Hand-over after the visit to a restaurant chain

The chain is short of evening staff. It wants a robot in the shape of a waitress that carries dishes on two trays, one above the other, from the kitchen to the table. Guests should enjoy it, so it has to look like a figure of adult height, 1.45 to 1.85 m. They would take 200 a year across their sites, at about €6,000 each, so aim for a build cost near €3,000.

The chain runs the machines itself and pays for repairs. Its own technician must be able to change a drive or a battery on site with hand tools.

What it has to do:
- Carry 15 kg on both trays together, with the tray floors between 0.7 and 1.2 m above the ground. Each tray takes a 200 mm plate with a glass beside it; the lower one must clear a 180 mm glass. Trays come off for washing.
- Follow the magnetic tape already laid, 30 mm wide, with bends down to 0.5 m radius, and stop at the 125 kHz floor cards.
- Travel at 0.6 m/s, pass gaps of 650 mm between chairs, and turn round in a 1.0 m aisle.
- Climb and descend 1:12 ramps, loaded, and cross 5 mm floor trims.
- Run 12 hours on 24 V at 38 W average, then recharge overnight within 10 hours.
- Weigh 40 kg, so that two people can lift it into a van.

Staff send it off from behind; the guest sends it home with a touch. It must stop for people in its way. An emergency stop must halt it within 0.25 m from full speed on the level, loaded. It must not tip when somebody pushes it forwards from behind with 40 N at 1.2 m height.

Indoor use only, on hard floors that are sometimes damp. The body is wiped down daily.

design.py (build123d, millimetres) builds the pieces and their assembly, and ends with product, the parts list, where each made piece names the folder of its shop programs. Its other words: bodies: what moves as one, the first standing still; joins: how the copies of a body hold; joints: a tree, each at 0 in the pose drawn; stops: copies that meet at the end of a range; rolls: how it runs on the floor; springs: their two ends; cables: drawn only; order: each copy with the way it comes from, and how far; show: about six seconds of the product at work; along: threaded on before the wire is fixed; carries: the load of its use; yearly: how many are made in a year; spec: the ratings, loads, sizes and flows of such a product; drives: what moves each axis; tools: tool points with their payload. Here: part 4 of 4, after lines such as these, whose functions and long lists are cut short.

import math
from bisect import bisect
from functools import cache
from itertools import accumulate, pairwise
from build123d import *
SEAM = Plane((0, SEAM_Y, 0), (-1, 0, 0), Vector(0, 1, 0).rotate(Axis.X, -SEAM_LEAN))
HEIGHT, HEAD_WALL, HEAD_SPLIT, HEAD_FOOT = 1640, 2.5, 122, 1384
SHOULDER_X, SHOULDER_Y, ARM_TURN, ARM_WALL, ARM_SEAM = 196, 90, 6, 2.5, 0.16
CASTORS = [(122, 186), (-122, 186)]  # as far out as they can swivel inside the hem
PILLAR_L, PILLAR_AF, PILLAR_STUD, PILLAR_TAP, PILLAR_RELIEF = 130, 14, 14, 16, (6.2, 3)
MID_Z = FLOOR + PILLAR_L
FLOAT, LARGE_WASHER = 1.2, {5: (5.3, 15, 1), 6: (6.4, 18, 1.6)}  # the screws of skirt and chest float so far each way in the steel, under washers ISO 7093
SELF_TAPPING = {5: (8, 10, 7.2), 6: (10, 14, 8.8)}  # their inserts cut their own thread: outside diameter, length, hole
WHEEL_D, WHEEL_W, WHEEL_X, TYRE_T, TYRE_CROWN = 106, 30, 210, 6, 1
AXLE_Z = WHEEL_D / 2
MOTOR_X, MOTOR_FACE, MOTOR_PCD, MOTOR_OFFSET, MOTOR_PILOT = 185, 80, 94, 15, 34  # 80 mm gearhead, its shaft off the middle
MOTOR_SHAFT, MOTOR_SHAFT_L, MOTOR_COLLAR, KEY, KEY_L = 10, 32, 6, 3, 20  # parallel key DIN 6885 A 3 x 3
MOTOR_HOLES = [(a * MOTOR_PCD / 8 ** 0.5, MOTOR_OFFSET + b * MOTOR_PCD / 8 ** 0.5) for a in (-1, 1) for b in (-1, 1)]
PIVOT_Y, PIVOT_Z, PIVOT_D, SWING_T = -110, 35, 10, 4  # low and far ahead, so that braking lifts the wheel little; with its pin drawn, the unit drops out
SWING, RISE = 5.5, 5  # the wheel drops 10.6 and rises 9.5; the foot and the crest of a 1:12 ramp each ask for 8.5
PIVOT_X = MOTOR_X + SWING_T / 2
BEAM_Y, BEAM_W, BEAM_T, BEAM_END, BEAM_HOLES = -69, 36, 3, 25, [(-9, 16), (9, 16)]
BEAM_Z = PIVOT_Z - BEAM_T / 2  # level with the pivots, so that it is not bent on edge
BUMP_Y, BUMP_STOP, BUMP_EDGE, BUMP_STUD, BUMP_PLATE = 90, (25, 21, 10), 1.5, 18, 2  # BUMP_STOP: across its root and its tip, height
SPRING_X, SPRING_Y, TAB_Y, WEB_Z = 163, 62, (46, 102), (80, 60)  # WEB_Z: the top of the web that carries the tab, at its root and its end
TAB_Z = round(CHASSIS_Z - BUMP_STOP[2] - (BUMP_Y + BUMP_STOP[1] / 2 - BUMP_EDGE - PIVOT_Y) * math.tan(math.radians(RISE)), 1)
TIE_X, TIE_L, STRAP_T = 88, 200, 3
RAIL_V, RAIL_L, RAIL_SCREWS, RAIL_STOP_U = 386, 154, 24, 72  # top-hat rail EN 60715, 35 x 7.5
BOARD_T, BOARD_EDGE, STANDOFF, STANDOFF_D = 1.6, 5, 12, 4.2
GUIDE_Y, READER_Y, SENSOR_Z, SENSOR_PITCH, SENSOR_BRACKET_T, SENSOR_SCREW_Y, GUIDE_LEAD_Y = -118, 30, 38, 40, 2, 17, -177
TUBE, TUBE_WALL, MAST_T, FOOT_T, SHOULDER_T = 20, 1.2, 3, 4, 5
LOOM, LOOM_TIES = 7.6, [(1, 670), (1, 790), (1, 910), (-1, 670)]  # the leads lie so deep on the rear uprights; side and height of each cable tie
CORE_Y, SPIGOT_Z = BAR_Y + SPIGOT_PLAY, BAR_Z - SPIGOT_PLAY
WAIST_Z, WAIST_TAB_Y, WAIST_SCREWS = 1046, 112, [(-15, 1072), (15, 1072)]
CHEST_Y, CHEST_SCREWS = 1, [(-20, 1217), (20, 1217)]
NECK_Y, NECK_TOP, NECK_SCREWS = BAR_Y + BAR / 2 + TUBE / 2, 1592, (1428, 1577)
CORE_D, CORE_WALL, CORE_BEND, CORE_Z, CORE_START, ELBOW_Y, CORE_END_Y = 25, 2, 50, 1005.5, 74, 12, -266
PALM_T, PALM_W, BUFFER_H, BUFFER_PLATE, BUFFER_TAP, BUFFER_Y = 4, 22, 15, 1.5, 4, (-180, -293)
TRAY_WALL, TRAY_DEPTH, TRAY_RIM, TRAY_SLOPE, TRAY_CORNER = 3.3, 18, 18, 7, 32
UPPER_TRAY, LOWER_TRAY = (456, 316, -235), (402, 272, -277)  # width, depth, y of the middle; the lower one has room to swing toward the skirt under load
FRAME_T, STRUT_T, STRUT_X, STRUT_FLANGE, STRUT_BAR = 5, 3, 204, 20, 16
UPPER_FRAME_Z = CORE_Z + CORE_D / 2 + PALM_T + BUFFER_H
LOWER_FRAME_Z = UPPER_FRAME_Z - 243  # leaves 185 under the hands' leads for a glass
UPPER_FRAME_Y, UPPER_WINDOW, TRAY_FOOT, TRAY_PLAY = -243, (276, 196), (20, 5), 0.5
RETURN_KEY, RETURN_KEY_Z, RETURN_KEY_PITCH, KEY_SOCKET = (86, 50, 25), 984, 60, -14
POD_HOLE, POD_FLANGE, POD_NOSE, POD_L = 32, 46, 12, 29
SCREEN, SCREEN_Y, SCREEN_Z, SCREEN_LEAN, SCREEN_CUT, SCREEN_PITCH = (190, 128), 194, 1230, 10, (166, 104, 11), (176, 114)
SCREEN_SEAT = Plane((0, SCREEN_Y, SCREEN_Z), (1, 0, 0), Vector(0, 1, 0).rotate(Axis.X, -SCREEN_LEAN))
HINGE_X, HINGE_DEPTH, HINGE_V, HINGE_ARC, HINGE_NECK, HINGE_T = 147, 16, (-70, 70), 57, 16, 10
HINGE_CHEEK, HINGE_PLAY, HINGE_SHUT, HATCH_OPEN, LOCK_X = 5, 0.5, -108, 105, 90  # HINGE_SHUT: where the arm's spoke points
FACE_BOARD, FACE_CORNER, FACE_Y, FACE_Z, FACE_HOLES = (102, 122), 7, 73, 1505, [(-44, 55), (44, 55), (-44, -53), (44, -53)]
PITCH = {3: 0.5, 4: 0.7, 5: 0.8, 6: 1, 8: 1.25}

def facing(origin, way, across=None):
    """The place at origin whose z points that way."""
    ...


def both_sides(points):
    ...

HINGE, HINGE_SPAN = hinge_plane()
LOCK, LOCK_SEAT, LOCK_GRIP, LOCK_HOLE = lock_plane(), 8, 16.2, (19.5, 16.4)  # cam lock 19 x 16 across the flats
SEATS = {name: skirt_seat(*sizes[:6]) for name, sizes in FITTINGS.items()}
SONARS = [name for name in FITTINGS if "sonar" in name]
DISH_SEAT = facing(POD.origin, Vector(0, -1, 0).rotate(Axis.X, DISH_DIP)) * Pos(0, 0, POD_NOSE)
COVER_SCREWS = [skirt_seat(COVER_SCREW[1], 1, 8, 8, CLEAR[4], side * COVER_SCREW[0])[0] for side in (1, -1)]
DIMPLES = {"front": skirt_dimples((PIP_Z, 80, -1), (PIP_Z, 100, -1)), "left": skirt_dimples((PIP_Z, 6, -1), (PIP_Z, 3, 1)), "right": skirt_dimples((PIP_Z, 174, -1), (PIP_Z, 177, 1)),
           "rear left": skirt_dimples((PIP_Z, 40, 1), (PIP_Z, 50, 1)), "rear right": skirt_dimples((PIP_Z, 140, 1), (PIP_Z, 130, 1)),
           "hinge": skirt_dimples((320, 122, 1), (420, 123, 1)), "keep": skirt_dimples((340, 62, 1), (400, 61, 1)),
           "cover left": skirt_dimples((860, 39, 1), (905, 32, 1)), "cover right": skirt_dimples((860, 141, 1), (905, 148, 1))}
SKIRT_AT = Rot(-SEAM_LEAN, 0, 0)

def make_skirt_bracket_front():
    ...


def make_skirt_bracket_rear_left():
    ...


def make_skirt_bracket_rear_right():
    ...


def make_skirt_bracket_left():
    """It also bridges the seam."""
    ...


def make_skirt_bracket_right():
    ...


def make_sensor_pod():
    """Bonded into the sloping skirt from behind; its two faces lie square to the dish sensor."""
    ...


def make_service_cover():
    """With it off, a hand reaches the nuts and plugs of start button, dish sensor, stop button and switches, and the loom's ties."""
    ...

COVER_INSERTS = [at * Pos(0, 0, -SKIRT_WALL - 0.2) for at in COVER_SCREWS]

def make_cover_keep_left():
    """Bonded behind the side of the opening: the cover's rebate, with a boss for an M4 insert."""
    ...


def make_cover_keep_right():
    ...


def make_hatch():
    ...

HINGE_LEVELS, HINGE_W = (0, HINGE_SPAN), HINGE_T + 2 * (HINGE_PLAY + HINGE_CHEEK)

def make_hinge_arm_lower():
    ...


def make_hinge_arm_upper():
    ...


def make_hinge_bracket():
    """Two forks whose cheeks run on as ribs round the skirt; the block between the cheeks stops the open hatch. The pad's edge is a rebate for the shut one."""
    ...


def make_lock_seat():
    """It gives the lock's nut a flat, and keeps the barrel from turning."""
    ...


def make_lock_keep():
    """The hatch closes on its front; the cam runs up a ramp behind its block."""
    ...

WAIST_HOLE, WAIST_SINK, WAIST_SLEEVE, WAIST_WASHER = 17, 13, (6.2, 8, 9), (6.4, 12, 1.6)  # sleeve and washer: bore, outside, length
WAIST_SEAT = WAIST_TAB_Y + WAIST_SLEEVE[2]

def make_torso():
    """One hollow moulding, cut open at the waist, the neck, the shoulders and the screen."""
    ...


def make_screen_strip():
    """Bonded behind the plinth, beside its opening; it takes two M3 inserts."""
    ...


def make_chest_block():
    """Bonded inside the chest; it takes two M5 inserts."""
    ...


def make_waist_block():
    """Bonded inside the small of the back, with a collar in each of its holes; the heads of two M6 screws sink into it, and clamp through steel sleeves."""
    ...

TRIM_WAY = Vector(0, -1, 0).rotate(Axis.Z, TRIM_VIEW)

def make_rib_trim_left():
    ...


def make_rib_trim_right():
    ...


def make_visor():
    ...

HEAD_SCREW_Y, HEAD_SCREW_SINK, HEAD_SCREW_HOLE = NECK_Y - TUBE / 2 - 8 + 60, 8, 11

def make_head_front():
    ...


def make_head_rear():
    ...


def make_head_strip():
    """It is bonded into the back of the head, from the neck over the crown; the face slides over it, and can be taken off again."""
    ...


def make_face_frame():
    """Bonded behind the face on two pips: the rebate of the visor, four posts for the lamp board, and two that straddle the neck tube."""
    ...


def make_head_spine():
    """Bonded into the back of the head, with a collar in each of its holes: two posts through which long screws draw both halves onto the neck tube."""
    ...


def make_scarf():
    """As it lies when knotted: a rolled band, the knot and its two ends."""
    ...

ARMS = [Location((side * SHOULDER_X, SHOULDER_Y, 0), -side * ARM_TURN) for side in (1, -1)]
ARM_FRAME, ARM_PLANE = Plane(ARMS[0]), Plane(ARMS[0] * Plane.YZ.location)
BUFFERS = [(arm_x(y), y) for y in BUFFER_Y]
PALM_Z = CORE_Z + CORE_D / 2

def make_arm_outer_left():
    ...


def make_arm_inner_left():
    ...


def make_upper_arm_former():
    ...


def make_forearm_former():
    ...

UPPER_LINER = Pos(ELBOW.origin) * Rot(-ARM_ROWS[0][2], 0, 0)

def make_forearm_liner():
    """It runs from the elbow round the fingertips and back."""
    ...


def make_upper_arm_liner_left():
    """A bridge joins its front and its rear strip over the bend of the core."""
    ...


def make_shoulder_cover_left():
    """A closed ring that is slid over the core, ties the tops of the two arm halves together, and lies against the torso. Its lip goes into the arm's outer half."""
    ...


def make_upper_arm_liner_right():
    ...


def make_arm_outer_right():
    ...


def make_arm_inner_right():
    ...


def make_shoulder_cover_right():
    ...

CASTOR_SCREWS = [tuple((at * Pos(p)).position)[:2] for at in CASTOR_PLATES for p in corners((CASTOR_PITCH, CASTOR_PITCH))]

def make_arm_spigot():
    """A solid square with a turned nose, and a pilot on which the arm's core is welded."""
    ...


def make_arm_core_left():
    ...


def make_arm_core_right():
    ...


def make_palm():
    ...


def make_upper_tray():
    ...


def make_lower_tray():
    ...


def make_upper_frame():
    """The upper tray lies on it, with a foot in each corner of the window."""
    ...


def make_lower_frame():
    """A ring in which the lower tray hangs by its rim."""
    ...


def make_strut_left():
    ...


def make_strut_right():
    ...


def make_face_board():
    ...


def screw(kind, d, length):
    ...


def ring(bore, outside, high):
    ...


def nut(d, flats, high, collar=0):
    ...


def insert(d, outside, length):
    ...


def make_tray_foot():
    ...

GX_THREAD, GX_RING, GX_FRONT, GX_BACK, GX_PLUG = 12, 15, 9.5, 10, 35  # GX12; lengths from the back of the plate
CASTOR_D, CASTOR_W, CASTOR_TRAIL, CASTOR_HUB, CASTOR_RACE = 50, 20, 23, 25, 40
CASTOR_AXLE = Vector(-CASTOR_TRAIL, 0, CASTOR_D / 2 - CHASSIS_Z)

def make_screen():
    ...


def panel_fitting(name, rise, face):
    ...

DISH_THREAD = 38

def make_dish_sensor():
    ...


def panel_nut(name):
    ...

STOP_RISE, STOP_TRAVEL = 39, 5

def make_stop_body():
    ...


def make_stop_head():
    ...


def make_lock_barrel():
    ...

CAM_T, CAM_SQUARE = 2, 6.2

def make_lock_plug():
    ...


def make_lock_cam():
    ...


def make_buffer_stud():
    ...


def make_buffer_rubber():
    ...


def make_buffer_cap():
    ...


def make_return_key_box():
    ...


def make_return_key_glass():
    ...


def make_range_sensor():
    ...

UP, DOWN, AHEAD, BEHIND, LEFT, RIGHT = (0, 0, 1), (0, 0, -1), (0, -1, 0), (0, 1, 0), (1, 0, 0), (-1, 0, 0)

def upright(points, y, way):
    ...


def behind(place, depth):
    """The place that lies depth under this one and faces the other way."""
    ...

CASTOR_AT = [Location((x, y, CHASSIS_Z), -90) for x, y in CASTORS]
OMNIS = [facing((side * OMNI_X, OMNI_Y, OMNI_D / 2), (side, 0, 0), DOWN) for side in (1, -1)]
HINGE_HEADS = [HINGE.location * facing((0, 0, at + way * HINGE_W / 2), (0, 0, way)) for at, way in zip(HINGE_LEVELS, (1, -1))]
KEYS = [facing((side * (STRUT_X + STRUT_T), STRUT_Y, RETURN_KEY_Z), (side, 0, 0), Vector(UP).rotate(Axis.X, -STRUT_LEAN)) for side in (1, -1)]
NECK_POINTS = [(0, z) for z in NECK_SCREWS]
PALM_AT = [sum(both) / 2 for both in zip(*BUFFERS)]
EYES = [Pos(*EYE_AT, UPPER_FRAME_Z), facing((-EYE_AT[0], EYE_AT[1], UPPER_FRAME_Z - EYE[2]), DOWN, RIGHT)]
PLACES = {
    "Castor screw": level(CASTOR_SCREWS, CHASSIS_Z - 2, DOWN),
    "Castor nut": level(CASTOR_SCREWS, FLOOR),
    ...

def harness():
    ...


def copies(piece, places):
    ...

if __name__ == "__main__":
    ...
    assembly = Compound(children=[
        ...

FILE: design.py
        make_skirt_bracket_front(),  # Skirt bracket front-1
        make_skirt_bracket_rear_left(),  # Skirt bracket rear left-1
        make_skirt_bracket_rear_right(),  # Skirt bracket rear right-1

        make_skirt_bracket_left(),  # Skirt bracket left-1
        make_skirt_bracket_right(),  # Skirt bracket right-1
        *copies(insert(6, *SELF_TAPPING[6][:2]), PLACES["Skirt insert"]),  # Skirt insert
        *copies(ring(*LARGE_WASHER[6]), PLACES["Skirt washer"]),  # Skirt washer
        *copies(screw("ISO4762", 6, 16), PLACES["Skirt screw"]),  # Skirt screw
        make_cover_keep_left(),  # Cover keep left-1
        make_cover_keep_right(),  # Cover keep right-1
        *copies(insert(4, 5, 8), COVER_INSERTS),  # Cover insert
        SKIRT_AT * make_service_cover(),  # Service cover-1
        *copies(screw("ISO7380", 4, 10), COVER_SCREWS),  # Cover screw
        make_hinge_bracket(),  # Hinge bracket-1
        HINGE.offset(HINGE_LEVELS[0] - HINGE_T / 2).location * make_hinge_arm_lower(),  # Hinge arm lower-1
        HINGE.offset(HINGE_LEVELS[1] - HINGE_T / 2).location * make_hinge_arm_upper(),  # Hinge arm upper-1
        SKIRT_AT * make_hatch(),  # Hatch-1
        make_lock_seat(),  # Lock seat-1
        make_lock_keep(),  # Lock keep-1
        *copies(screw("ISO4762", 5, 30), HINGE_HEADS),  # Hinge screw
        *copies(nut(5, 8, 4.7, 1.5), [behind(at, HINGE_W) for at in HINGE_HEADS]),  # Hinge nut
        LOCK.location * make_lock_barrel(),  # Lock barrel-1
        LOCK.location * make_lock_plug(),  # Lock plug-1
        LOCK.location * make_lock_cam(),  # Lock cam-1
        behind(LOCK.location, LOCK_SEAT) * nut(19, 22, 3),  # Lock nut-1
        behind(LOCK.location, LOCK_GRIP + CAM_T) * screw("ISO7380", 4, 8),  # Cam screw-1
        SEATS["button"][0] * panel_fitting("button", 2, (19, 0.6, 16)),  # Start button-1
        make_sensor_pod(),  # Sensor pod-1
        DISH_SEAT * make_dish_sensor(),  # Dish sensor-1
        *copies(panel_fitting("sonar low", 2, (14, 1.5)), [SEATS[name][0] for name in SONARS]),  # Sonar
        SEATS["stop"][0] * make_stop_body(),  # Stop button body-1
        SEATS["stop"][0] * make_stop_head(),  # Stop button head-1
        SEATS["power"][0] * panel_fitting("power", 2, (19, 0.6, 16)),  # Power switch-1
        SEATS["release"][0] * panel_fitting("release", 2, (19, 0.6, 16)),  # Release button-1
        SEATS["charge"][0] * panel_fitting("charge", 4, (12, 8, 3)),  # Charge socket-1
        *copies(panel_nut("button"), PLACES["Panel nut M22"]),  # Panel nut M22
        behind(DISH_SEAT, POD_L) * nut(18, 22, 3),  # Panel nut M18-1
        *copies(panel_nut("charge"), PLACES["Panel nut M16"]),  # Panel nut M16
        make_torso(),  # Torso-1
        make_chest_block(),  # Chest block-1
        make_waist_block(),  # Waist block-1
        make_rib_trim_left(),  # Rib trim left-1
        make_rib_trim_right(),  # Rib trim right-1
        *copies(insert(5, *SELF_TAPPING[5][:2]), upright(CHEST_SCREWS, CHEST_Y, BEHIND)),  # Chest insert
        *copies(ring(*LARGE_WASHER[5]), upright(CHEST_SCREWS, CHEST_Y + SHOULDER_T, BEHIND)),  # Chest washer
        *copies(screw("ISO4762", 5, 16), upright(CHEST_SCREWS, CHEST_Y + SHOULDER_T + LARGE_WASHER[5][2], BEHIND)),  # Chest screw
        *copies(ring(*WAIST_SLEEVE), upright(WAIST_SCREWS, WAIST_TAB_Y, BEHIND)),  # Waist sleeve
        *copies(ring(*WAIST_WASHER), upright(WAIST_SCREWS, WAIST_SEAT, BEHIND)),  # Waist washer
        *copies(screw("ISO7380", 6, 20), upright(WAIST_SCREWS, WAIST_SEAT + WAIST_WASHER[2], BEHIND)),  # Waist screw
        SCREEN_SEAT.location * make_screen(),  # Touch screen-1
        *copies(make_screen_strip(), PLACES["Screen strip"]),  # Screen strip
        *copies(insert(3, 4, 6), PLACES["Screen insert"]),  # Screen insert
        *copies(screw("ISO7380", 3, 12), PLACES["Screen screw"]),  # Screen screw
        *copies(make_arm_spigot(), [facing((side * CORE_START, CORE_Y, SPIGOT_Z), (side, 0, 0)) for side in (1, -1)]),  # Arm spigot
        make_arm_core_left(),  # Arm core left-1
        make_arm_core_right(),  # Arm core right-1
        *copies(make_palm(), [Location((side * PALM_AT[0], PALM_AT[1], PALM_Z), -side * ARM_TURN) for side in (1, -1)]),  # Palm
        *copies(screw("ISO4762", 8, 16), PLACES["Arm bolt"]),  # Arm bolt
        *copies(make_upper_arm_former(), ARMS),  # Upper arm former
        *copies(make_forearm_former(), ARMS),  # Forearm former
        *copies(make_forearm_liner(), ARMS),  # Forearm liner
        ARMS[0] * make_arm_outer_left(),  # Arm outer left-1
        ARMS[0] * make_arm_inner_left(),  # Arm inner left-1
        ARMS[0] * UPPER_LINER * make_upper_arm_liner_left(),  # Upper arm liner left-1
        ARMS[0] * make_shoulder_cover_left(),  # Shoulder cover left-1
        ARMS[1] * make_arm_outer_right(),  # Arm outer right-1
        ARMS[1] * make_arm_inner_right(),  # Arm inner right-1
        ARMS[1] * UPPER_LINER * make_upper_arm_liner_right(),  # Upper arm liner right-1
        ARMS[1] * make_shoulder_cover_right(),  # Shoulder cover right-1
        *copies(make_buffer_stud(), PLACES["Buffer stud"]),  # Buffer stud
        *copies(make_buffer_rubber(), PLACES["Buffer stud"]),  # Buffer rubber
        *copies(make_buffer_cap(), PLACES["Buffer stud"]),  # Buffer cap
        *copies(screw("ISO10642", 4, 8), PLACES["Buffer screw"]),  # Buffer screw
        Pos(0, 0, UPPER_FRAME_Z) * make_upper_frame(),  # Upper frame-1
        Pos(0, 0, LOWER_FRAME_Z) * make_lower_frame(),  # Lower frame-1
        make_strut_left(),  # Strut left-1
        make_strut_right(),  # Strut right-1
        *copies(screw("ISO10642", 4, 14), PLACES["Strut screw"]),  # Strut screw
        *copies(nut(4, 7, 3.2, 1.8), PLACES["Strut nut"]),  # Strut nut
        *copies(make_return_key_box(), KEYS),  # Return key box
        *copies(make_return_key_glass(), KEYS),  # Return key glass
        *copies(screw("ISO7380", 4, 8), PLACES["Key screw"]),  # Key screw
        *copies(make_range_sensor(), EYES),  # Range sensor
        *copies(screw("ISO7045", 3, 14), PLACES["Range sensor screw"]),  # Range sensor screw
        Pos(0, UPPER_TRAY[2], UPPER_FRAME_Z + FRAME_T) * make_upper_tray(),  # Upper tray-1
        *copies(make_tray_foot(), PLACES["Tray foot"]),  # Tray foot
        Pos(0, LOWER_TRAY[2], LOWER_FRAME_Z + FRAME_T - TRAY_DEPTH) * make_lower_tray(),  # Lower tray-1
        make_head_front(),  # Head front-1
        make_head_rear(),  # Head rear-1
        make_head_strip(),  # Head strip-1
        make_face_frame(),  # Face frame-1
        make_head_spine(),  # Head spine-1
        make_visor(),  # Visor-1
        facing((0, FACE_Y, FACE_Z), AHEAD) * make_face_board(),  # Face board-1
        *copies(screw("TAPPING", 2.9, 9.5), PLACES["Face screw"]),  # Face screw
        *copies(insert(4, 5, 8), upright(NECK_POINTS, NECK_Y - TUBE / 2, BEHIND)),  # Head insert
        *copies(screw("ISO4762", 4, 60), upright(NECK_POINTS, HEAD_SCREW_Y, BEHIND)),  # Head screw
        make_scarf(),  # Scarf-1
    ])


# ---- The product
WHITE, BLUE, GREY, FRAME_BLACK = "#ebe7e9 paint", "#10286e paint", "#c4c2c8 paint", "black paint"
STEEL, TURNED_STEEL, SHEET_ALUMINIUM = "mild steel S235", "free-cutting steel 11SMnPb30", "aluminium 5052-H32"
MADE = [  # material, finish, pieces
    (STEEL, FRAME_BLACK, ["Chassis plate", "Battery tray", "Battery strap", "Pivot fork", "Swing arm left", "Swing arm right", "Pivot sleeve", "Mast foot", "Mast rib", "Upright", "Rear upright",
                          "Waist flange", "Speaker plate", "Socket plate", "Shoulder plate", "Shoulder bar", "Neck tube", "Middle deck"]),
    ("structural steel S355", FRAME_BLACK, ["Twist beam"]),
    (STEEL, "zinc steel", ["Arm spigot", "Arm core left", "Arm core right", "Palm"]),
    (TURNED_STEEL, "zinc steel", ["Pillar", "Guide rod"]),
    ("stainless steel 303", "stainless steel", ["Pivot pin"]),
    ("spring steel", "zinc steel", ["Spring"]),
    (SHEET_ALUMINIUM, "aluminium", ["Electrics panel", "Sensor bracket", "Axle bracket"]),
    (SHEET_ALUMINIUM, GREY, ["Upper frame", "Lower frame", "Strut left", "Strut right"]),
    ("aluminium 6061-T6", "aluminium", ["Wheel hub"]),
    ("TPU", "#b5432a plastic", ["Tyre"]),
    ("ABS", BLUE, ["Skirt front"]),
    ("ABS", WHITE, ["Skirt rear", "Hatch", "Service cover", "Head front", "Head rear", "Arm outer left", "Arm inner left", "Arm outer right", "Arm inner right"]),
    ("ABS", "#e6e2e4 plastic", ["Upper tray", "Lower tray", "Hinge arm lower", "Hinge arm upper"]),
    ("acrylic", "#16090c plastic", ["Visor"]),
    ("PA6", WHITE, ["Torso"]),
    ("PA12", BLUE, ["Shoulder cover left", "Shoulder cover right", "Rib trim left", "Rib trim right", "Sensor pod"]),
    ("PA12", "white plastic", ["Hinge bracket", "Lock seat", "Lock keep", "Skirt bracket front", "Skirt bracket left", "Skirt bracket right", "Skirt bracket rear left", "Skirt bracket rear right",
                               "Chest block", "Waist block", "Screen strip", "Upper arm former", "Forearm former", "Head spine", "Cover keep left", "Cover keep right",
                               "Forearm liner", "Upper arm liner left", "Upper arm liner right", "Head strip",
                               "Seam strip lower left", "Seam strip upper left", "Seam strip lower right", "Seam strip upper right"]),
    ("PA12", "black plastic", ["Face frame"]),
    ("FR4", "green", ["Main board", "Driver board"]),
    ("FR4", "black", ["Face board"]),
]
# Through screws have nylon-insert nuts. Those that end in a tapped hole, a clinch nut or an insert are set with thread lock, which is not listed as a join
STANDARD = {
    "ISO4762 M4x8": ["Sensor screw"], "ISO4762 M4x10": ["Hub screw"], "ISO4762 M4x60": ["Head screw"], "ISO4762 M5x12": ["Bracket screw"], "ISO4762 M5x16": ["Earth screw", "Chest screw"],
    "ISO4762 M5x30": ["Hinge screw"], "ISO4762 M6x10": ["Castor screw"], "ISO4762 M6x12": ["Axle bracket screw"], "ISO4762 M6x16": ["Tray screw", "Skirt screw"],
    "ISO4762 M8x16": ["Arm bolt", "Mast screw"], "ISO4762 M8x60": ["Axle bolt"],
    "ISO7380 M3x12": ["Screen screw"], "ISO7380 M4x8": ["Key screw", "Cam screw"], "ISO7380 M4x10": ["Cover screw"], "ISO7380 M5x10": ["Rail screw", "Drop screw"],
    "ISO7380 M5x12": ["Motor screw"], "ISO7380 M5x16": ["Panel screw"], "ISO7380 M6x16": ["Fork screw", "Beam screw"], "ISO7380 M6x20": ["Waist screw"],
    "ISO7045 M3x6": ["Board screw", "Module screw", "Speaker screw"], "ISO7045 M3x14": ["Range sensor screw"],
    "ISO10642 M4x8": ["Buffer screw"], "ISO10642 M4x14": ["Strut screw"], "TAPPING 2.9x9.5": ["Face screw"],
    "ISO10511 M4": ["Strut nut"], "ISO7040 M5": ["Bracket nut", "Rail nut", "Hinge nut", "Earth nut"], "ISO7040 M6": ["Fork nut", "Tray nut", "Rod nut", "Strap nut", "Beam nut", "Bump lock nut"],
    "ISO7040 M8": ["Pillar nut", "Axle nut"], "ISO4032 M6": ["Jam nut"],
    "CLINCH M3": ["Module nut"], "CLINCH M6": ["Castor nut", "Waist nut", "Axle bracket nut"], f"STANDOFF M3x{STANDOFF}": ["Standoff"],
    "ISO7089 M4": ["Sensor washer"], "ISO7089 M5": ["Earth washer"], "ISO7089 M6": ["Waist washer"], "ISO7089 M8": ["Axle washer"],
    f"ROD M6x{TIE_L}": ["Tie rod"], "DIN6799 8": ["Pivot clip"], f"FOOT {TRAY_FOOT[0]}x{TRAY_FOOT[1]}": ["Tray foot"],
    "INSERT M3x6": ["Screen insert"], "INSERT M4x8": ["Head insert", "Cover insert"],
}


def thread(male, d, start, end, pitch=None):
    return {"male": male, "d": d, "pitch": pitch or PITCH[d], "from": start, "to": end}


def axial(male, d, z0, z1, pitch=None):
    return thread(male, d, (0, 0, z0), (0, 0, z1), pitch)


def unit(bought, material, finish, grams, *threads, **more):
    return {"bought": bought, "material": material, "finish": finish, "grams": grams, **({"threads": list(threads)} if threads else {}), **more}


CASTOR, CAM_LOCK = "swivelling plate castor, 50 mm rubber wheel, 70 high, 40 kg", "cam lock M19, grip 16, with a loose cam of 35"
GEARMOTOR = "DC gear motor 24 V 25 W, 25:1, 120 rpm, 80 mm face, with Hall encoder and spring-applied brake 0.1 N m"
OMNI_WHEEL = "double-row omni wheel 100 x 38, 18 rubber rollers, on ball bearings and a sleeve for M8, 30 kg"
STOP_BUTTON, BUMPER = "latching emergency stop button, 22 mm, mushroom head 40, 1 NC, 24 V 3 A", "rubber foot with stud 25 x 10, M6 x 18, 28 kg"
RETURN_SWITCH, BUFFER = "lit touch key 86 x 50, 5 V 0.1 W", "rubber buffer mount 15 x 15 M4, stud 10 mm and tapped hole"
RING_TERMINAL = "crimp ring terminal M5, blue, 1.5-2.5 mm2"
SENSOR_THREADS = [thread(False, 4, (x, 0, 0), (x, -8, 0)) for x in (-SENSOR_PITCH / 2, SENSOR_PITCH / 2)]
UNITS = {
    "Castor plate": unit(CASTOR, "zinc steel", "zinc steel", 86),
    "Castor fork": unit(CASTOR, "zinc steel", "zinc steel", 93),
    "Castor wheel": unit(CASTOR, "rubber", "grey", 33),
    "Omni wheel": unit(OMNI_WHEEL, "PA6-GF30", "grey", 270),
    "Omni sleeve": unit(OMNI_WHEEL, "zinc steel", "zinc steel", 19),
    "Gearmotor case": unit(GEARMOTOR, "aluminium and steel", "dark grey paint", 1570, *[thread(False, 5, (x, y, 0), (x, y, -12)) for x, y in MOTOR_HOLES]),
    "Gearmotor shaft": unit(GEARMOTOR, "steel", "bright steel", 64, axial(False, 4, MOTOR_SHAFT_L, MOTOR_SHAFT_L - 10)),
    "Shaft key": unit("parallel key DIN6885 A 3 x 3 x 20, steel C45", "steel C45", "bright steel", 1.4),
    "Pivot bush": unit("flanged sintered bush 10 x 16 x 10, flange 22 x 3", "sintered bronze SINT-A50, oil-soaked", "bronze", 11.6),
    "Hub washer": unit("large or penny washer M4, 16 x 1.2, zinc steel", "mild steel", "zinc steel", 1.8),
    **{name: unit("large or penny washer ISO7093 M5, 15 x 1, zinc steel", "mild steel", "zinc steel", 1.2) for name in ("Drop washer", "Chest washer")},
    "Skirt washer": unit("large or penny washer ISO7093 M6, 18 x 1.6, zinc steel", "mild steel", "zinc steel", 2.8),
    **{name: unit(f"self-tapping threaded insert for plastics M{d}, outside {outside} x {pitch}, {long} long", "zinc steel", "zinc steel", grams, axial(False, d, 0, -long), axial(True, outside, 0, -long, -pitch))
       for name, d, pitch, grams in (("Chest insert", 5, 1, 2.2), ("Skirt insert", 6, 1.5, 5)) for outside, long, _ in [SELF_TAPPING[d]]},
    "Bump stud": unit(BUMPER, "zinc steel", "zinc steel", 9.9, axial(True, 6, 0, BUMP_STUD)),
    "Bump rubber": unit(BUMPER, "rubber", "black rubber", 4),
    "Stop pin": unit("slotted spring pin ISO 8752 6 x 40, heavy duty, 26.04 kN", "spring steel", "oiled spring steel", 5.3),
    "Arm socket": unit("keyed round panel socket GX12, 4 pins, 5 A", "zinc alloy, nickel plated", "nickel", 6.2, axial(True, GX_THREAD, 0, GX_FRONT, 1)),
    "Arm socket nut": unit("panel nut M12 x 1, 2 high", "brass", "nickel", 1, axial(False, GX_THREAD, 0, 2, 1)),
    "Arm plug": unit("keyed round cable plug GX12, 4 contacts, 5 A", "zinc alloy, nickel plated", "nickel", 12.6, axial(False, GX_THREAD, 4.5, GX_FRONT, 1)),
    "Waist sleeve": unit("round steel spacer M6 x 9, bore 6.2, outside 8", "mild steel", "zinc steel", 1.4),
    "Earth tag": unit(RING_TERMINAL, "copper, tinned", "tin", 0.8),
    "Earth tag sleeve": unit(RING_TERMINAL, "pvc", "blue plastic", 0.1),
    "Drop rubber": unit("rubber washer 8 x 15 x 3", "rubber NBR", "black rubber", 0.5),
    "Guide sensor": unit("magnetic guide sensor, 16 Hall elements, 24 V 1 W, outputs 0 to 5 V and NPN", "aluminium", "black paint", 150, *SENSOR_THREADS),
    "Card reader": unit("RFID floor card reader 125 kHz, 5 V 0.5 W", "ABS", "black plastic", 90, *SENSOR_THREADS),
    "Small grommet": unit("rubber grommet for a 20 mm hole, 20 x 15, 3 mm panel", "rubber", "black rubber", 2.2, flexible=True),
    "Large grommet": unit("rubber grommet for a 25 mm hole, 25 x 19, 2 mm panel", "rubber", "black rubber", 3, flexible=True),
    "Cable tie": unit("cable tie 3.6 x 140, nylon, 180 N", "pa66", "white plastic", 0.7, flexible=True),
    "Rivet nut": unit("blind rivet nut M5, flat head, sheet 0.5-3, steel", "zinc steel", "zinc steel", 2, axial(False, 5, -6.5, -12)),
    "Battery": unit("sealed lead-acid battery 12 V 22 Ah, 181 x 77 x 167", "ABS case", "black plastic", 6200),
    "Rail": unit(f"top-hat rail EN 60715, 35 x 7.5, {RAIL_L} long", "zinc steel", "zinc steel", 40),
    "Fuse holder": unit("rail fuse holder with fuse 10 x 38, 15 A", "PA6", "white plastic", 60),
    "Charge fuse holder": unit("rail fuse holder with fuse 10 x 38, 6 A", "PA6", "white plastic", 60),
    "Precharge resistor": unit("wirewound resistor in a rail housing, 68 ohm 15 W", "PA6", "grey plastic", 55),
    "Battery guard": unit("deep-discharge guard in a rail housing, 24 V 10 A, off at 21.6 V, on at 25 V", "PA6", "grey plastic", 60),
    "Rail stop": unit("snap-on end stop for a 35 mm rail", "PA6", "grey plastic", 7),
    "Breaker": unit("miniature circuit breaker, 1 pole, 10 A DC", "PA6", "white plastic", 100),
    "Drive relay": unit("relay on rail socket, coil 24 V 0.5 W, changeover contact 16 A", "PA6", "blue plastic", 60),
    "Return terminal": unit("rail terminal block, 8 ways, 32 A", "PA6", "grey plastic", 25),
    "Voice module": unit("MP3 voice module with amplifier, 5 V 3 W", "ABS", "black plastic", 45),
    "Radio module": unit("2.4 GHz serial radio module, 5 V 0.3 W", "ABS", "black plastic", 50),
    "Speaker": unit("loudspeaker 52 mm, 8 ohm 5 W", "steel", "black paint", 106),
    "Touch screen": unit("7 inch touch screen with bezel, 24 V 5 W", "ABS and glass", "black plastic", 420),
    "Lock barrel": unit(CAM_LOCK, "zinc die-cast", "chrome", 17.6, axial(True, 19, 0, -16, 1)),
    "Lock plug": unit(CAM_LOCK, "zinc die-cast", "chrome", 13, axial(False, 4, -LOCK_GRIP - CAM_T + 0.2, -LOCK_GRIP - CAM_T + 9)),
    "Lock cam": unit(CAM_LOCK, "zinc steel", "zinc steel", 9.5),
    "Lock nut": unit(CAM_LOCK, "zinc steel", "zinc steel", 3.2, axial(False, 19, 0, 3, 1)),
    "Start button": unit("lit push button 22 mm with plug, 1 NO, blue ring 5 V", "stainless steel", "#9db8e8 paint", 28, axial(True, 22, 0, -16, 1)),
    "Dish sensor": unit("photoelectric sensor M18 with plug, diffuse, background suppressed beyond 240 mm, NPN, 24 V 0.5 W", "PBT", "black plastic", 25, axial(True, 18, 0, -DISH_THREAD, 1)),
    "Sonar": unit("ultrasonic range sensor M16, 5 V 0.1 W", "PBT", "black plastic", 12, axial(True, 16, 0, -16, 1)),
    "Stop button body": unit(STOP_BUTTON, "PA6", "yellow plastic", 31, axial(True, 22, 0, -16, 1)),
    "Stop button head": unit(STOP_BUTTON, "PA6", "red plastic", 14),
    "Power switch": unit("latching push switch 22 mm, 24 V 10 A", "stainless steel", "stainless steel", 28, axial(True, 22, 0, -16, 1)),
    "Release button": unit("push button 22 mm, 1 NO, 24 V 10 A", "stainless steel", "stainless steel", 28, axial(True, 22, 0, -16, 1)),
    "Charge socket": unit("round charging socket 16 mm, 3 shrouded female contacts, 7 A", "zinc die-cast", "chrome", 12, axial(True, 16, 0, -16, 1)),
    **{f"Panel nut M{d}": unit(f"panel nut M{d} x 1, 3 high", "brass", "nickel", grams, axial(False, d, 0, 3, 1)) for d, grams in ((16, 3), (18, 3), (22, 3.5))},
    "Buffer stud": unit(BUFFER, "zinc steel", "zinc steel", 2.9, axial(True, 4, 0, -10)),
    "Buffer rubber": unit(BUFFER, "rubber, 55 shore a", "black rubber", 2.4),
    "Buffer cap": unit(BUFFER, "zinc steel", "zinc steel", 2.3, axial(False, 4, BUFFER_H, BUFFER_H - BUFFER_TAP)),
    "Return key box": unit(RETURN_SWITCH, "aluminium", "aluminium", 70, *[thread(False, 4, (x, y, 0), (x, y, 8)) for x, y in both_sides([(RETURN_KEY_PITCH / 2, 0)])]),
    "Return key glass": unit(RETURN_SWITCH, "glass", "black", 30),
    "Range sensor": unit("laser range sensor to 3 m, 5 V 0.3 W", "PC", "black plastic", 10),
    "Scarf": unit("polyester neck scarf, 600 square", "fabric", "#1c1633 cloth", 25),
}
PIECES = {name: {"folder": name.lower().replace(" ", "_"), "material": material, "finish": finish} for material, finish, names in MADE for name in names}
PIECES |= {name: {"bought": size} for size, names in STANDARD.items() for name in names} | UNITS
PIECES["Pillar"]["threads"] = [axial(True, 8, -PILLAR_RELIEF[1], -PILLAR_STUD), axial(False, 8, PILLAR_L, PILLAR_L - PILLAR_TAP)]
PIECES["Pivot clip"]["flexible"] = True


def named(name, first=None, last=None):
    """The copies of that name: all, one, or from first to last."""
    if first is None:
        first, last = 1, len(PLACES[name])
    return [f"{name}-{k}" for k in range(first, (last or first) + 1)]


def half(name, k):
    """The first (k = 1) or second (2) half of them."""
    count = len(PLACES[name]) // 2
    return named(name, (k - 1) * count + 1, k * count)


def pair(name):
    return named(name, 1, 2)


def put(what, way=UP, travel=30):
    return {"put": [what] if isinstance(what, str) else what, "from": tuple(way), "travel": travel}


def outward(place):
    return Plane(place).z_dir


SIDES = [(1, "left", 1), (2, "right", -1)]  # number, name, sign of x
OVER_WHEEL = [name for name, (x, y) in zip(named("Castor screw"), CASTOR_SCREWS) if any(abs(x - a) < CASTOR_W and 0 < y - b < CASTOR_D for a, b in CASTORS)]
ON_RAIL = ["Return terminal-1", "Battery guard-1", "Precharge resistor-1", "Drive relay-2", "Drive relay-1", "Breaker-1", "Fuse holder-1", "Charge fuse holder-1", *pair("Rail stop")]
HINGE_ARMS = ["Hinge arm lower-1", "Hinge arm upper-1"]
FITTED = [("button", "Start button-1", "Panel nut M22-1"), *[(name, f"Sonar-{k}", f"Panel nut M16-{k}") for k, name in enumerate(SONARS, 1)],
          ("stop", ["Stop button body-1", "Stop button head-1"], "Panel nut M22-2"), ("power", "Power switch-1", "Panel nut M22-3"), ("release", "Release button-1", "Panel nut M22-4"),
          ("charge", "Charge socket-1", f"Panel nut M16-{len(SONARS) + 1}")]


def seam_strips(name):
    return [f"Seam strip {part} {name}-1" for part in ("lower", "upper")]


def liners(k, name):
    return [f"Upper arm liner {name}-1", f"Forearm liner-{k}"]


def onto_dimples(what, mount, approach):
    """The last 5 of the way run along the pips."""
    return {"put": [what], "path": [tuple(DIMPLES[mount][0][1].z_dir * -5), tuple(approach)]}


def drive_order(k, name, side):
    out, inside = (side, 0, 0), (-side, 0, 0)
    bushes = half("Pivot bush", k)
    return [{"group": f"{name} wheel", "steps": [{"put": [f"Wheel hub-{k}"]}, put(f"Tyre-{k}", out, 40)]}, {"group": f"{name} drive", "steps": [
        {"put": [f"Swing arm {name}-1"]}, put(f"Pivot sleeve-{k}", out, 40), put(bushes[0], out), put(bushes[1], inside),
        put([f"Gearmotor case-{k}", f"Gearmotor shaft-{k}"], inside, 50), put(half("Motor screw", k), out), put(f"Shaft key-{k}", (0, side, 0), 10),
        put(f"@{name} wheel", out, 40), put(f"Hub washer-{k}", out), put(f"Hub screw-{k}", out)]},
        put(f"Spring-{k}", DOWN, 180), put(f"@{name} drive", DOWN, 100), put(f"Pivot pin-{k}", inside, 76), put(half("Pivot clip", k), DOWN, 25)]


def omni_order(k, name, side):
    out, inside = (side, 0, 0), (-side, 0, 0)
    brackets, washers = half("Axle bracket", k), half("Axle washer", k)
    return [{"group": f"{name} omni", "steps": [
        {"put": [f"Omni wheel-{k}", f"Omni sleeve-{k}"]}, put(brackets[0], LEFT), put(brackets[1], RIGHT), put(washers[0], out), put(f"Axle bolt-{k}", out, 70),
        put(washers[1], inside), put(f"Axle nut-{k}", inside)]},
        put(f"@{name} omni", DOWN, 60), put(half("Axle bracket screw", k), DOWN, 40)]


def limb_order(k, name, side):
    out = Vector(side * ARM_PLANE.z_dir.X, ARM_PLANE.z_dir.Y, 0)
    return [{"group": f"{name} lined half", "steps": [{"put": [f"Arm outer {name}-1"]}, put(liners(k, name), -out, 60)]}, {"group": f"{name} limb", "steps": [
        {"put": [f"Arm core {name}-1"]}, put(f"Arm spigot-{k}", (-side, 0, 0)), put(f"Palm-{k}"), put(f"Upper arm former-{k}", Vector(0, -1, 0).rotate(Axis.Z, -side * ARM_TURN), 70), put(f"Forearm former-{k}", UP, 60),
        put(f"@{name} lined half", out, 60), put(f"Arm inner {name}-1", -out, 60), {"put": [f"Shoulder cover {name}-1"], "path": [tuple(out * -20 + Vector(0, 0, 5)), (-side * 220, 0, 0)]}]},
        put(f"@{name} limb", (side, 0, 0), 160)]


BASE_STEPS = [
    {"put": ["Chassis plate-1"]}, put(named("Castor nut") + named("Axle bracket nut")), put("Small grommet-1"),
    *[put([f"Bump stud-{k}", f"Bump rubber-{k}"], DOWN) for k, _, _ in SIDES], put(pair("Bump lock nut")),
    put("Earth screw-1", DOWN), put("Earth washer-1"), put(["Earth tag-1", "Earth tag sleeve-1"]), put("Earth nut-1"),
    *[put([f"Castor {part}-{k}" for part in ("plate", "fork", "wheel")], DOWN) for k, _, _ in SIDES],
    put([name for name in named("Castor screw") if name not in OVER_WHEEL], DOWN, 70),
    {"put": OVER_WHEEL, "path": [(0, 0, -11), (0, 30, 0), (0, 0, -60)]},  # the fork is swivelled aside for these
    put(pair("Pivot fork"), DOWN), put(named("Fork screw"), DOWN), put(named("Fork nut")), put(half("Pillar", 1)), put(named("Pillar nut"), DOWN),
    *[step for k, sensor, way in ((1, "Guide sensor-1", AHEAD), (2, "Card reader-1", BEHIND)) for step in (
        {"group": f"floor sensor {k}", "steps": [{"put": [f"Sensor bracket-{k}"]}, put(sensor, way), put(half("Sensor washer", k), -Vector(way)), put(half("Sensor screw", k), -Vector(way))]},
        put(f"@floor sensor {k}", DOWN, 60), put(half("Bracket screw", k), DOWN, 14), put(half("Bracket nut", k)))],
    *[step for side in SIDES for step in omni_order(*side)],
    put("Battery tray-1"), put(named("Tray screw")), put(named("Tray nut"), DOWN), put(pair("Tie rod")), put(pair("Jam nut"), UP, TIE_L), put(named("Jam nut", 3, 4), DOWN),
    {"group": "deck", "steps": [{"put": ["Middle deck-1"]}, put(half("Large grommet", 1)), put(pair("Guide rod"), DOWN), put(pair("Rod nut"))]},
    put("@deck", UP, 180), put(half("Pillar", 2)),
    *[step for side in SIDES for step in drive_order(*side)],
    put(pair("Drop rubber"), DOWN, 40), put(pair("Drop washer"), DOWN, 40), put(pair("Drop screw"), DOWN, 40),
    put("Twist beam-1", DOWN, 50), *[put(half("Beam screw", k), (side, 0, 0)) for k, _, side in SIDES],
    *[{"put": half("Beam nut", k), "path": [(-side * 60, 0, 0), (0, -BEAM_W, 0), (0, 0, -60)]} for k, _, side in SIDES],
    put("Battery-1", UP, 200), put("Battery-2", UP, 200), put("Battery strap-1"), put(pair("Strap nut")),
]
MAST_STEPS = [
    {"group": "waist", "steps": [{"put": ["Waist flange-1"]}, put(pair("Waist nut"), AHEAD)]},
    {"group": "mast", "steps": [{"put": ["Mast foot-1"]}, put(named("Upright") + named("Rear upright")), put(named("Mast rib")), put("Speaker plate-1", AHEAD), put("@waist", UP, 220),
                                put("Shoulder plate-1", UP, 50), put("Shoulder bar-1"), put("Neck tube-1", BEHIND), put("Socket plate-1", BEHIND), put(named("Rivet nut"), BEHIND),
                                put(pair("Stop pin"), BEHIND, 50), put("Small grommet-2"), put(pair("Arm socket"), AHEAD), put(pair("Arm socket nut"), BEHIND),
                                put("Speaker-1", AHEAD, 50), put(named("Speaker screw"), AHEAD)]},
    put("@mast"), put(named("Mast screw")),
    {"group": "electrics", "steps": [
        {"put": ["Electrics panel-1"]}, put(named("Standoff"), AHEAD), put(named("Module nut"), AHEAD), put(half("Large grommet", 2), BEHIND),
        put("Rail-1", BEHIND), put(named("Rail screw"), BEHIND), put(named("Rail nut"), AHEAD), *[put(unit_copy, BEHIND) for unit_copy in ON_RAIL],
        put(["Main board-1", *pair("Driver board")], BEHIND), put(named("Board screw"), BEHIND), put(["Voice module-1", "Radio module-1"], BEHIND), put(named("Module screw"), BEHIND)]},
    put("@electrics", BEHIND), put(named("Panel screw"), BEHIND), {"put": named("Cable tie"), "in_place": "tied"},
]
SKIRT_STEPS = [
    {"group": "door", "steps": [{"put": ["Hatch-1"]}, put("Lock seat-1", -LOCK.z_dir), put(["Lock barrel-1", "Lock plug-1"], LOCK.z_dir), put("Lock nut-1", -LOCK.z_dir)]},
    {"group": "hinge", "steps": [{"put": ["Hinge bracket-1"]}, put(HINGE_ARMS, -HINGE.y_dir, 60),
                                 *[step for k, at in enumerate(HINGE_HEADS, 1) for step in (put(f"Hinge screw-{k}", outward(at), 35), put(f"Hinge nut-{k}", -outward(at), 15))]]},
    *[{"group": f"{name} keep", "steps": [{"put": [f"Cover keep {name}-1"]}, put(f"Cover insert-{k}", outward(COVER_SCREWS[k - 1]))]} for k, name, _ in SIDES],
    {"group": "skirt", "steps": [
        {"put": ["Skirt rear-1"]}, onto_dimples("@hinge", "hinge", SEAM.z_dir * -350), onto_dimples("Lock keep-1", "keep", SEAM.z_dir * -350), put("@door", SEAM.z_dir, 40),
        put("Lock cam-1", -LOCK.z_dir), put("Cam screw-1", -LOCK.z_dir), *[onto_dimples(f"@{name} keep", f"cover {name}", SEAM.z_dir * -200) for _, name, _ in SIDES],
        *[onto_dimples(f"Skirt bracket rear {name}-1", f"rear {name}", (0, -60, 0)) for _, name, _ in SIDES], *[put(seam_strips(name), (-side, 0, 0)) for _, name, side in SIDES],
        put("Skirt front-1", -SEAM.z_dir), onto_dimples("Skirt bracket front-1", "front", (0, 60, 0)), *[onto_dimples(f"Skirt bracket {name}-1", name, (-side * 60, 0, 0)) for _, name, side in SIDES],
        put(named("Skirt insert"), DOWN, 80), put("Sensor pod-1", SEAM.z_dir, 50), put("Dish sensor-1", outward(DISH_SEAT), 60), put("Panel nut M18-1", -outward(DISH_SEAT), 50),
        *[step for name, body, ring_nut in FITTED for step in (put(body, outward(SEATS[name][0]), 60), put(ring_nut, -outward(SEATS[name][0]), 50))]]},
    put("@skirt", UP, 1600), put(named("Skirt washer"), DOWN, 70), put(named("Skirt screw"), DOWN, 70),
    put("Service cover-1", SEAM.z_dir, 60), *[put(f"Cover screw-{k}", outward(at)) for k, at in enumerate(COVER_SCREWS, 1)],
]
BODY_STEPS = [
    {"group": "chest block", "steps": [{"put": ["Chest block-1"]}, put(pair("Chest insert"), BEHIND)]},
    *[{"group": f"screen strip {k}", "steps": [{"put": [f"Screen strip-{k}"]}, put(half("Screen insert", k), SCREEN_SEAT.z_dir)]} for k in (1, 2)],
    {"group": "chest", "steps": [{"put": ["Torso-1"]}, put("Rib trim left-1", TRIM_WAY), put("Rib trim right-1", (-TRIM_WAY.X, TRIM_WAY.Y, 0)),
                                 put("@chest block", BEHIND, 240), {"put": ["Waist block-1"], "path": [(0, -40, 0), (0, 0, -200)]},
                                 *[{"put": [f"@screen strip {k}"], "path": [tuple(SCREEN_SEAT.z_dir * -8), (-side * SCREEN_PITCH[0] / 2, 0, 0), (0, -105, 0), (0, 0, -400)]} for k, side in ((1, -1), (2, 1))]]},
    put("@chest", UP, 700), put(pair("Chest washer"), BEHIND, 220), put(pair("Chest screw"), BEHIND, 220),
    put(pair("Waist sleeve"), BEHIND), put(pair("Waist washer"), BEHIND), put(pair("Waist screw"), BEHIND),
    *[step for side in SIDES for step in limb_order(*side)], put(named("Arm bolt"), BEHIND, 170), put(pair("Arm plug"), BEHIND, 120),
    put("Touch screen-1", SCREEN_SEAT.z_dir, 50), put(named("Screen screw"), SCREEN_SEAT.z_dir),
    *[put([f"Buffer {part}-{k}" for part in ("stud", "rubber", "cap")]) for k in range(1, 2 * len(BUFFERS) + 1)],
    {"group": "carrier", "steps": [
        {"put": ["Upper frame-1"]}, put(pair("Range sensor"), DOWN), put(named("Range sensor screw"), DOWN), put(["Strut left-1", "Strut right-1"], DOWN),
        put(half("Strut screw", 1)), put(half("Strut nut", 1), DOWN),
        *[step for k, _, side in SIDES for step in (put([f"Return key box-{k}", f"Return key glass-{k}"], (side, 0, 0)), put(half("Key screw", k), (-side, 0, 0)))],
        put("Lower frame-1", AHEAD, 320), put(half("Strut screw", 2)), put(half("Strut nut", 2), DOWN)]},
    put("@carrier", AHEAD, 300), put(named("Buffer screw")), {"put": ["Lower tray-1"], "path": [(0, 0, 25), (0, -330, 0)]},
    {"group": "upper tray", "steps": [{"put": ["Upper tray-1"]}, put(named("Tray foot"), DOWN)]}, put("@upper tray"),
    {"group": "face", "steps": [{"put": ["Head front-1"]}, put("Face frame-1", BEHIND, 110), put("Visor-1", AHEAD, 60), put(pair("Head insert"), BEHIND, 50), put("Face board-1", BEHIND, 70),
                                put(named("Face screw"), BEHIND, 70)]},
    {"group": "nape", "steps": [{"put": ["Head rear-1"]}, put("Head spine-1", AHEAD, 110), put("Head strip-1", AHEAD)]},
    put("@face", AHEAD, 120), put("@nape", BEHIND, 120), put(pair("Head screw"), BEHIND, 160), {"put": ["Scarf-1"], "in_place": "tied"},
]

JOINS = [
    *[[tube, plate, "weld"] for tube in named("Upright") + named("Rear upright") for plate in ("Mast foot-1", "Waist flange-1", "Shoulder plate-1")],
    ["Speaker plate-1", "Upright-1", "weld"], ["Speaker plate-1", "Upright-2", "weld"], ["Shoulder bar-1", "Shoulder plate-1", "weld"],
    ["Neck tube-1", "Shoulder plate-1", "weld"], ["Neck tube-1", "Shoulder bar-1", "weld"],
    *[["Socket plate-1", tube, "weld"] for tube in named("Rear upright")], *[[pin, "Shoulder bar-1", "press"] for pin in pair("Stop pin")],
    *[[clinched, sheet, "press"] for sheet, group in (("Chassis plate-1", named("Castor nut") + named("Axle bracket nut")), ("Waist flange-1", pair("Waist nut")),
                                                      ("Electrics panel-1", named("Standoff") + named("Module nut"))) for clinched in group],
    *[[tie, f"Rear upright-{1 + (side < 0)}", "tie"] for tie, (side, _) in zip(named("Cable tie"), LOOM_TIES)],
    *[[unit_copy, "Rail-1", "snap"] for unit_copy in ON_RAIL],
    ["Small grommet-1", "Chassis plate-1", "snap"], ["Small grommet-2", "Waist flange-1", "snap"],
    *[[lining, sheet, "snap"] for k, sheet in ((1, "Middle deck-1"), (2, "Electrics panel-1")) for lining in half("Large grommet", k)],
    ["Skirt front-1", "Skirt rear-1", "glue"], ["Sensor pod-1", "Skirt front-1", "glue"],
    ["Skirt bracket front-1", "Skirt front-1", "glue"], ["Hinge bracket-1", "Skirt rear-1", "glue"], ["Lock keep-1", "Skirt rear-1", "glue"], ["Lock seat-1", "Hatch-1", "glue"],
    *[[arm, "Hatch-1", "glue"] for arm in HINGE_ARMS], ["Chest block-1", "Torso-1", "glue"], ["Waist block-1", "Torso-1", "glue"],
    *[[strip, "Torso-1", "glue"] for strip in named("Screen strip")],
    ["Face frame-1", "Head front-1", "glue"], ["Visor-1", "Face frame-1", "glue"], ["Head spine-1", "Head rear-1", "glue"], ["Head strip-1", "Head rear-1", "glue"],
    ["Upper tray-1", "Upper frame-1", "rests"], ["Lower tray-1", "Lower frame-1", "rests"], *[[foot, "Upper tray-1", "glue"] for foot in named("Tray foot")],

    *[join for k, name, _ in SIDES for join in (
        [f"Pivot sleeve-{k}", f"Swing arm {name}-1", "weld"], *[[bush, f"Pivot sleeve-{k}", "press"] for bush in half("Pivot bush", k)],
        *[[clip, f"Pivot pin-{k}", "snap"] for clip in half("Pivot clip", k)], [f"Tyre-{k}", f"Wheel hub-{k}", "overmould"],
        *[[f"Mast rib-{k}", part, "weld"] for part in ("Mast foot-1", f"Upright-{k}", f"Rear upright-{k}")], *[[rivet, f"Rear upright-{3 - k}", "crimp"] for rivet in half("Rivet nut", k)],
        [f"Skirt bracket rear {name}-1", "Skirt rear-1", "glue"], *[[strip, f"Skirt {part}-1", "glue"] for strip in seam_strips(name) for part in ("rear", "front")],
        [f"Cover keep {name}-1", "Skirt rear-1", "glue"], *[[liner, f"Arm {part} {name}-1", "glue"] for liner in liners(k, name) for part in ("inner", "outer")],
        [f"Skirt bracket {name}-1", "Skirt front-1", "glue"], [f"Skirt bracket {name}-1", "Skirt rear-1", "glue"], [f"Rib trim {name}-1", "Torso-1", "glue"],
        [f"Arm spigot-{k}", f"Arm core {name}-1", "weld"], [f"Palm-{k}", f"Arm core {name}-1", "weld"],
        *[[f"{saddle} former-{k}", f"Arm {part} {name}-1", "glue"] for saddle in ("Upper arm", "Forearm") for part in ("core", "inner", "outer")],
        [f"Arm outer {name}-1", f"Arm inner {name}-1", "glue"], [f"Shoulder cover {name}-1", f"Arm outer {name}-1", "glue"], [f"Shoulder cover {name}-1", f"Arm inner {name}-1", "glue"])],
]

BODIES, JOINTS, STOPS = {"frame": ["Chassis plate-1"]}, [], [{"joint": "hatch", "at": HATCH_OPEN, "between": [arm, "Hinge bracket-1"]} for arm in HINGE_ARMS]
for k, name, side in SIDES:
    BODIES[f"{name} arm"] = [f"Swing arm {name}-1", f"Pivot sleeve-{k}", f"Gearmotor case-{k}", *half("Pivot bush", k), *half("Motor screw", k), *half("Beam screw", k), *half("Beam nut", k)]
    BODIES[f"{name} wheel"] = [f"{part}-{k}" for part in ("Gearmotor shaft", "Shaft key", "Wheel hub", "Tyre", "Hub washer", "Hub screw")]
    BODIES[f"{name} omni wheel"] = [f"Omni wheel-{k}"]
    JOINTS += [{"name": f"{name} swing", "type": "hinge", "on": "frame", "moves": f"{name} arm", "at": (side * PIVOT_X, PIVOT_Y, PIVOT_Z), "axis": LEFT, "range": (-SWING, RISE)},
               {"name": f"{name} wheel", "type": "hinge", "on": f"{name} arm", "moves": f"{name} wheel", "at": (side * WHEEL_X, 0, AXLE_Z), "axis": LEFT},
               {"name": f"{name} omni wheel", "type": "hinge", "on": "frame", "moves": f"{name} omni wheel", "at": OMNIS[k - 1].position, "axis": LEFT}]
    STOPS += [{"joint": f"{name} swing", "at": RISE, "between": [f"Swing arm {name}-1", f"Bump rubber-{k}"]},
              {"joint": f"{name} swing", "at": -SWING, "between": [f"Swing arm {name}-1", f"Drop rubber-{k}"]}]
for k, at in enumerate(CASTOR_AT, 1):
    BODIES |= {f"castor fork {k}": [f"Castor fork-{k}"], f"castor wheel {k}": [f"Castor wheel-{k}"]}
    JOINTS += [{"name": f"swivel {k}", "type": "hinge", "on": "frame", "moves": f"castor fork {k}", "at": at.position, "axis": UP},
               {"name": f"castor {k}", "type": "hinge", "on": f"castor fork {k}", "moves": f"castor wheel {k}", "at": (at * Pos(CASTOR_AXLE)).position, "axis": LEFT}]
BODIES |= {"hatch": ["Hatch-1", *HINGE_ARMS, "Lock seat-1", "Lock barrel-1", "Lock nut-1"], "lock": ["Lock plug-1", "Lock cam-1", "Cam screw-1"], "stop button": ["Stop button head-1"]}
JOINTS += [{"name": "hatch", "type": "hinge", "on": "frame", "moves": "hatch", "at": HINGE.origin, "axis": HINGE.z_dir, "range": (0, HATCH_OPEN), "after": {"lock": 90}, "holds_by": ["Lock cam-1", "Lock keep-1"]},
           {"name": "lock", "type": "hinge", "on": "hatch", "moves": "lock", "at": LOCK.origin, "axis": LOCK.z_dir, "range": (0, 90), "holds_by": ["Lock plug-1", "Lock barrel-1"]},
           {"name": "stop", "type": "slide", "on": "frame", "moves": "stop button", "at": SEATS["stop"][0].position, "axis": -outward(SEATS["stop"][0]), "range": (0, STOP_TRAVEL),
            "holds_by": ["Stop button head-1", "Stop button body-1"]}]

product = {
    "name": "Waitress robot with a two-tier tray",
    "yearly": 200,
    "pieces": PIECES,
    "bodies": BODIES,
    "joins": JOINS,
    "joints": JOINTS,
    "stops": STOPS,
    "springs": [{"copy": f"Spring-{k}", "from": [f"{name} arm", (side * SPRING_X, SPRING_Y, TAB_Z)], "to": ["frame", (side * SPRING_X, SPRING_Y, MID_Z)]} for k, name, side in SIDES]
    + [{"copy": "Twist beam-1", "from": ["left arm", (MOTOR_X, BEAM_Y, BEAM_Z + BEAM_END)], "to": ["right arm", (-MOTOR_X, BEAM_Y, BEAM_Z + BEAM_END)]}],
    "drives": [{"joint": f"{name} wheel", "by": [f"Gearmotor case-{k}", f"Gearmotor shaft-{k}"], "rated": 1.83, "peak": 3.3, "speed": 720, "brake": True} for k, name, _ in SIDES],
    "rolls": {"along": AHEAD, "wheels": [wheel for k, name, _ in SIDES for wheel in ([f"{name} wheel", f"Tyre-{k}"], [f"{name} omni wheel", f"Omni wheel-{k}"], [f"castor {k}", f"Castor wheel-{k}"])]},
    "tools": [{"on": "Upper tray-1", "at": (0, UPPER_TRAY[2], UPPER_FRAME_Z + FRAME_T + TRAY_WALL), "payload_kg": 7.5},
              {"on": "Lower tray-1", "at": (0, LOWER_TRAY[2], LOWER_FRAME_Z + FRAME_T - TRAY_DEPTH + TRAY_WALL), "payload_kg": 7.5}],
    "carries": [{"on": ["Upper tray-1", "Lower tray-1"], "newtons": 147}],
    # Rails. Battery, 24 V 22 Ah: two blocks in series with booted terminals, through the 15 A fuse and the 10 A breaker. All returns meet on the return terminal, which is bonded to the chassis.
    #   Charging, 3 A: the socket feeds the battery through the 6 A fuse and the 15 A one. The charger's plug earths the third contact, which holds both drive relays off.
    #   Drive rail, 24 V, 3.2 A rated and 5.8 A peak: breaker, two drive relays in series, one driver board for each gearmotor (1.6 A rated, limited to 2.9 A), on its own two-core lead.
    #     The first relay charges the drivers through the resistor (0.4 A); the second bridges it 0.3 s later. The controller reads the rail at each step, and so finds a welded contact.
    #     Each driver reports its current, by which the controller keeps starts and stops under 1 m/s2. Its fault line closes both brakes, without the controller.
    #   Logic rail, 24 V, 1.5 A: breaker, battery guard, power switch, main board (2 A fuse); the guard stays on the battery while the robot is switched off.
    #     It feeds the screen, the guide sensor, the dish sensor and, through the stop button, the coils of both relays and both brakes
    #     (0.21 A each to lift, then pulsed down to 0.15 A, on a switch and two sockets of the main board).
    #   5 V, 1.6 A, from the main board's converter: controller, both encoders, card reader, seven sonars, range sensors, return keys, start button, face board, radio and voice module (speaker).
    #   Power leads are 1.5 mm2 and end in MSTB plugs, motor leads 1 mm2 in VH plugs; the others are 0.25 mm2, in Micro-Fit plugs at 24 V and in XH or PH plugs at 5 V.
    #     No two sockets of a board are alike, but for the brakes', which lie in parallel. A lead of several cores is drawn as one cable
    #   Sonars, stop button, switches and charge socket are wired in the skirt on the bench, and joined to the panel through the hatch.
    #     Each arm's two leads are laid along its core before its halves close; they plug in behind the screen, and at the return key and the range sensor.
    #   The stop button opens all four coils: the relays cut the drive rail, and the brakes close with 2.5 N m a wheel (a 1:12 ramp asks for 1.3). The logic stays on.
    #     With 15 kg and from full speed it stops in 0.15 m on the level and 0.3 m down that ramp, with all wheels on the floor.
    #     While the release button is held, it feeds the brakes alone from the breaker, so that a stopped or flat robot can be pushed.
    "cables": harness(),
    "order": BASE_STEPS + MAST_STEPS + SKIRT_STEPS + BODY_STEPS,
    # It follows the tape forward only. At a table it waits, backs off 300 at a crawl, straight by its encoders and watched by the rear sonars, and turns on the spot for home.
    "show": [{"light": True, "seconds": 0.5}, {"move": {"roll": 900}, "seconds": 2.5}, {"move": {"roll": 900}, "seconds": 1}, {"move": {"roll": 600}, "seconds": 2.5}],
    "spec": {"size": (547, 691, HEIGHT), "grams": 40000, "volts": 24, "watts": 38, "run_hours": 12},
}
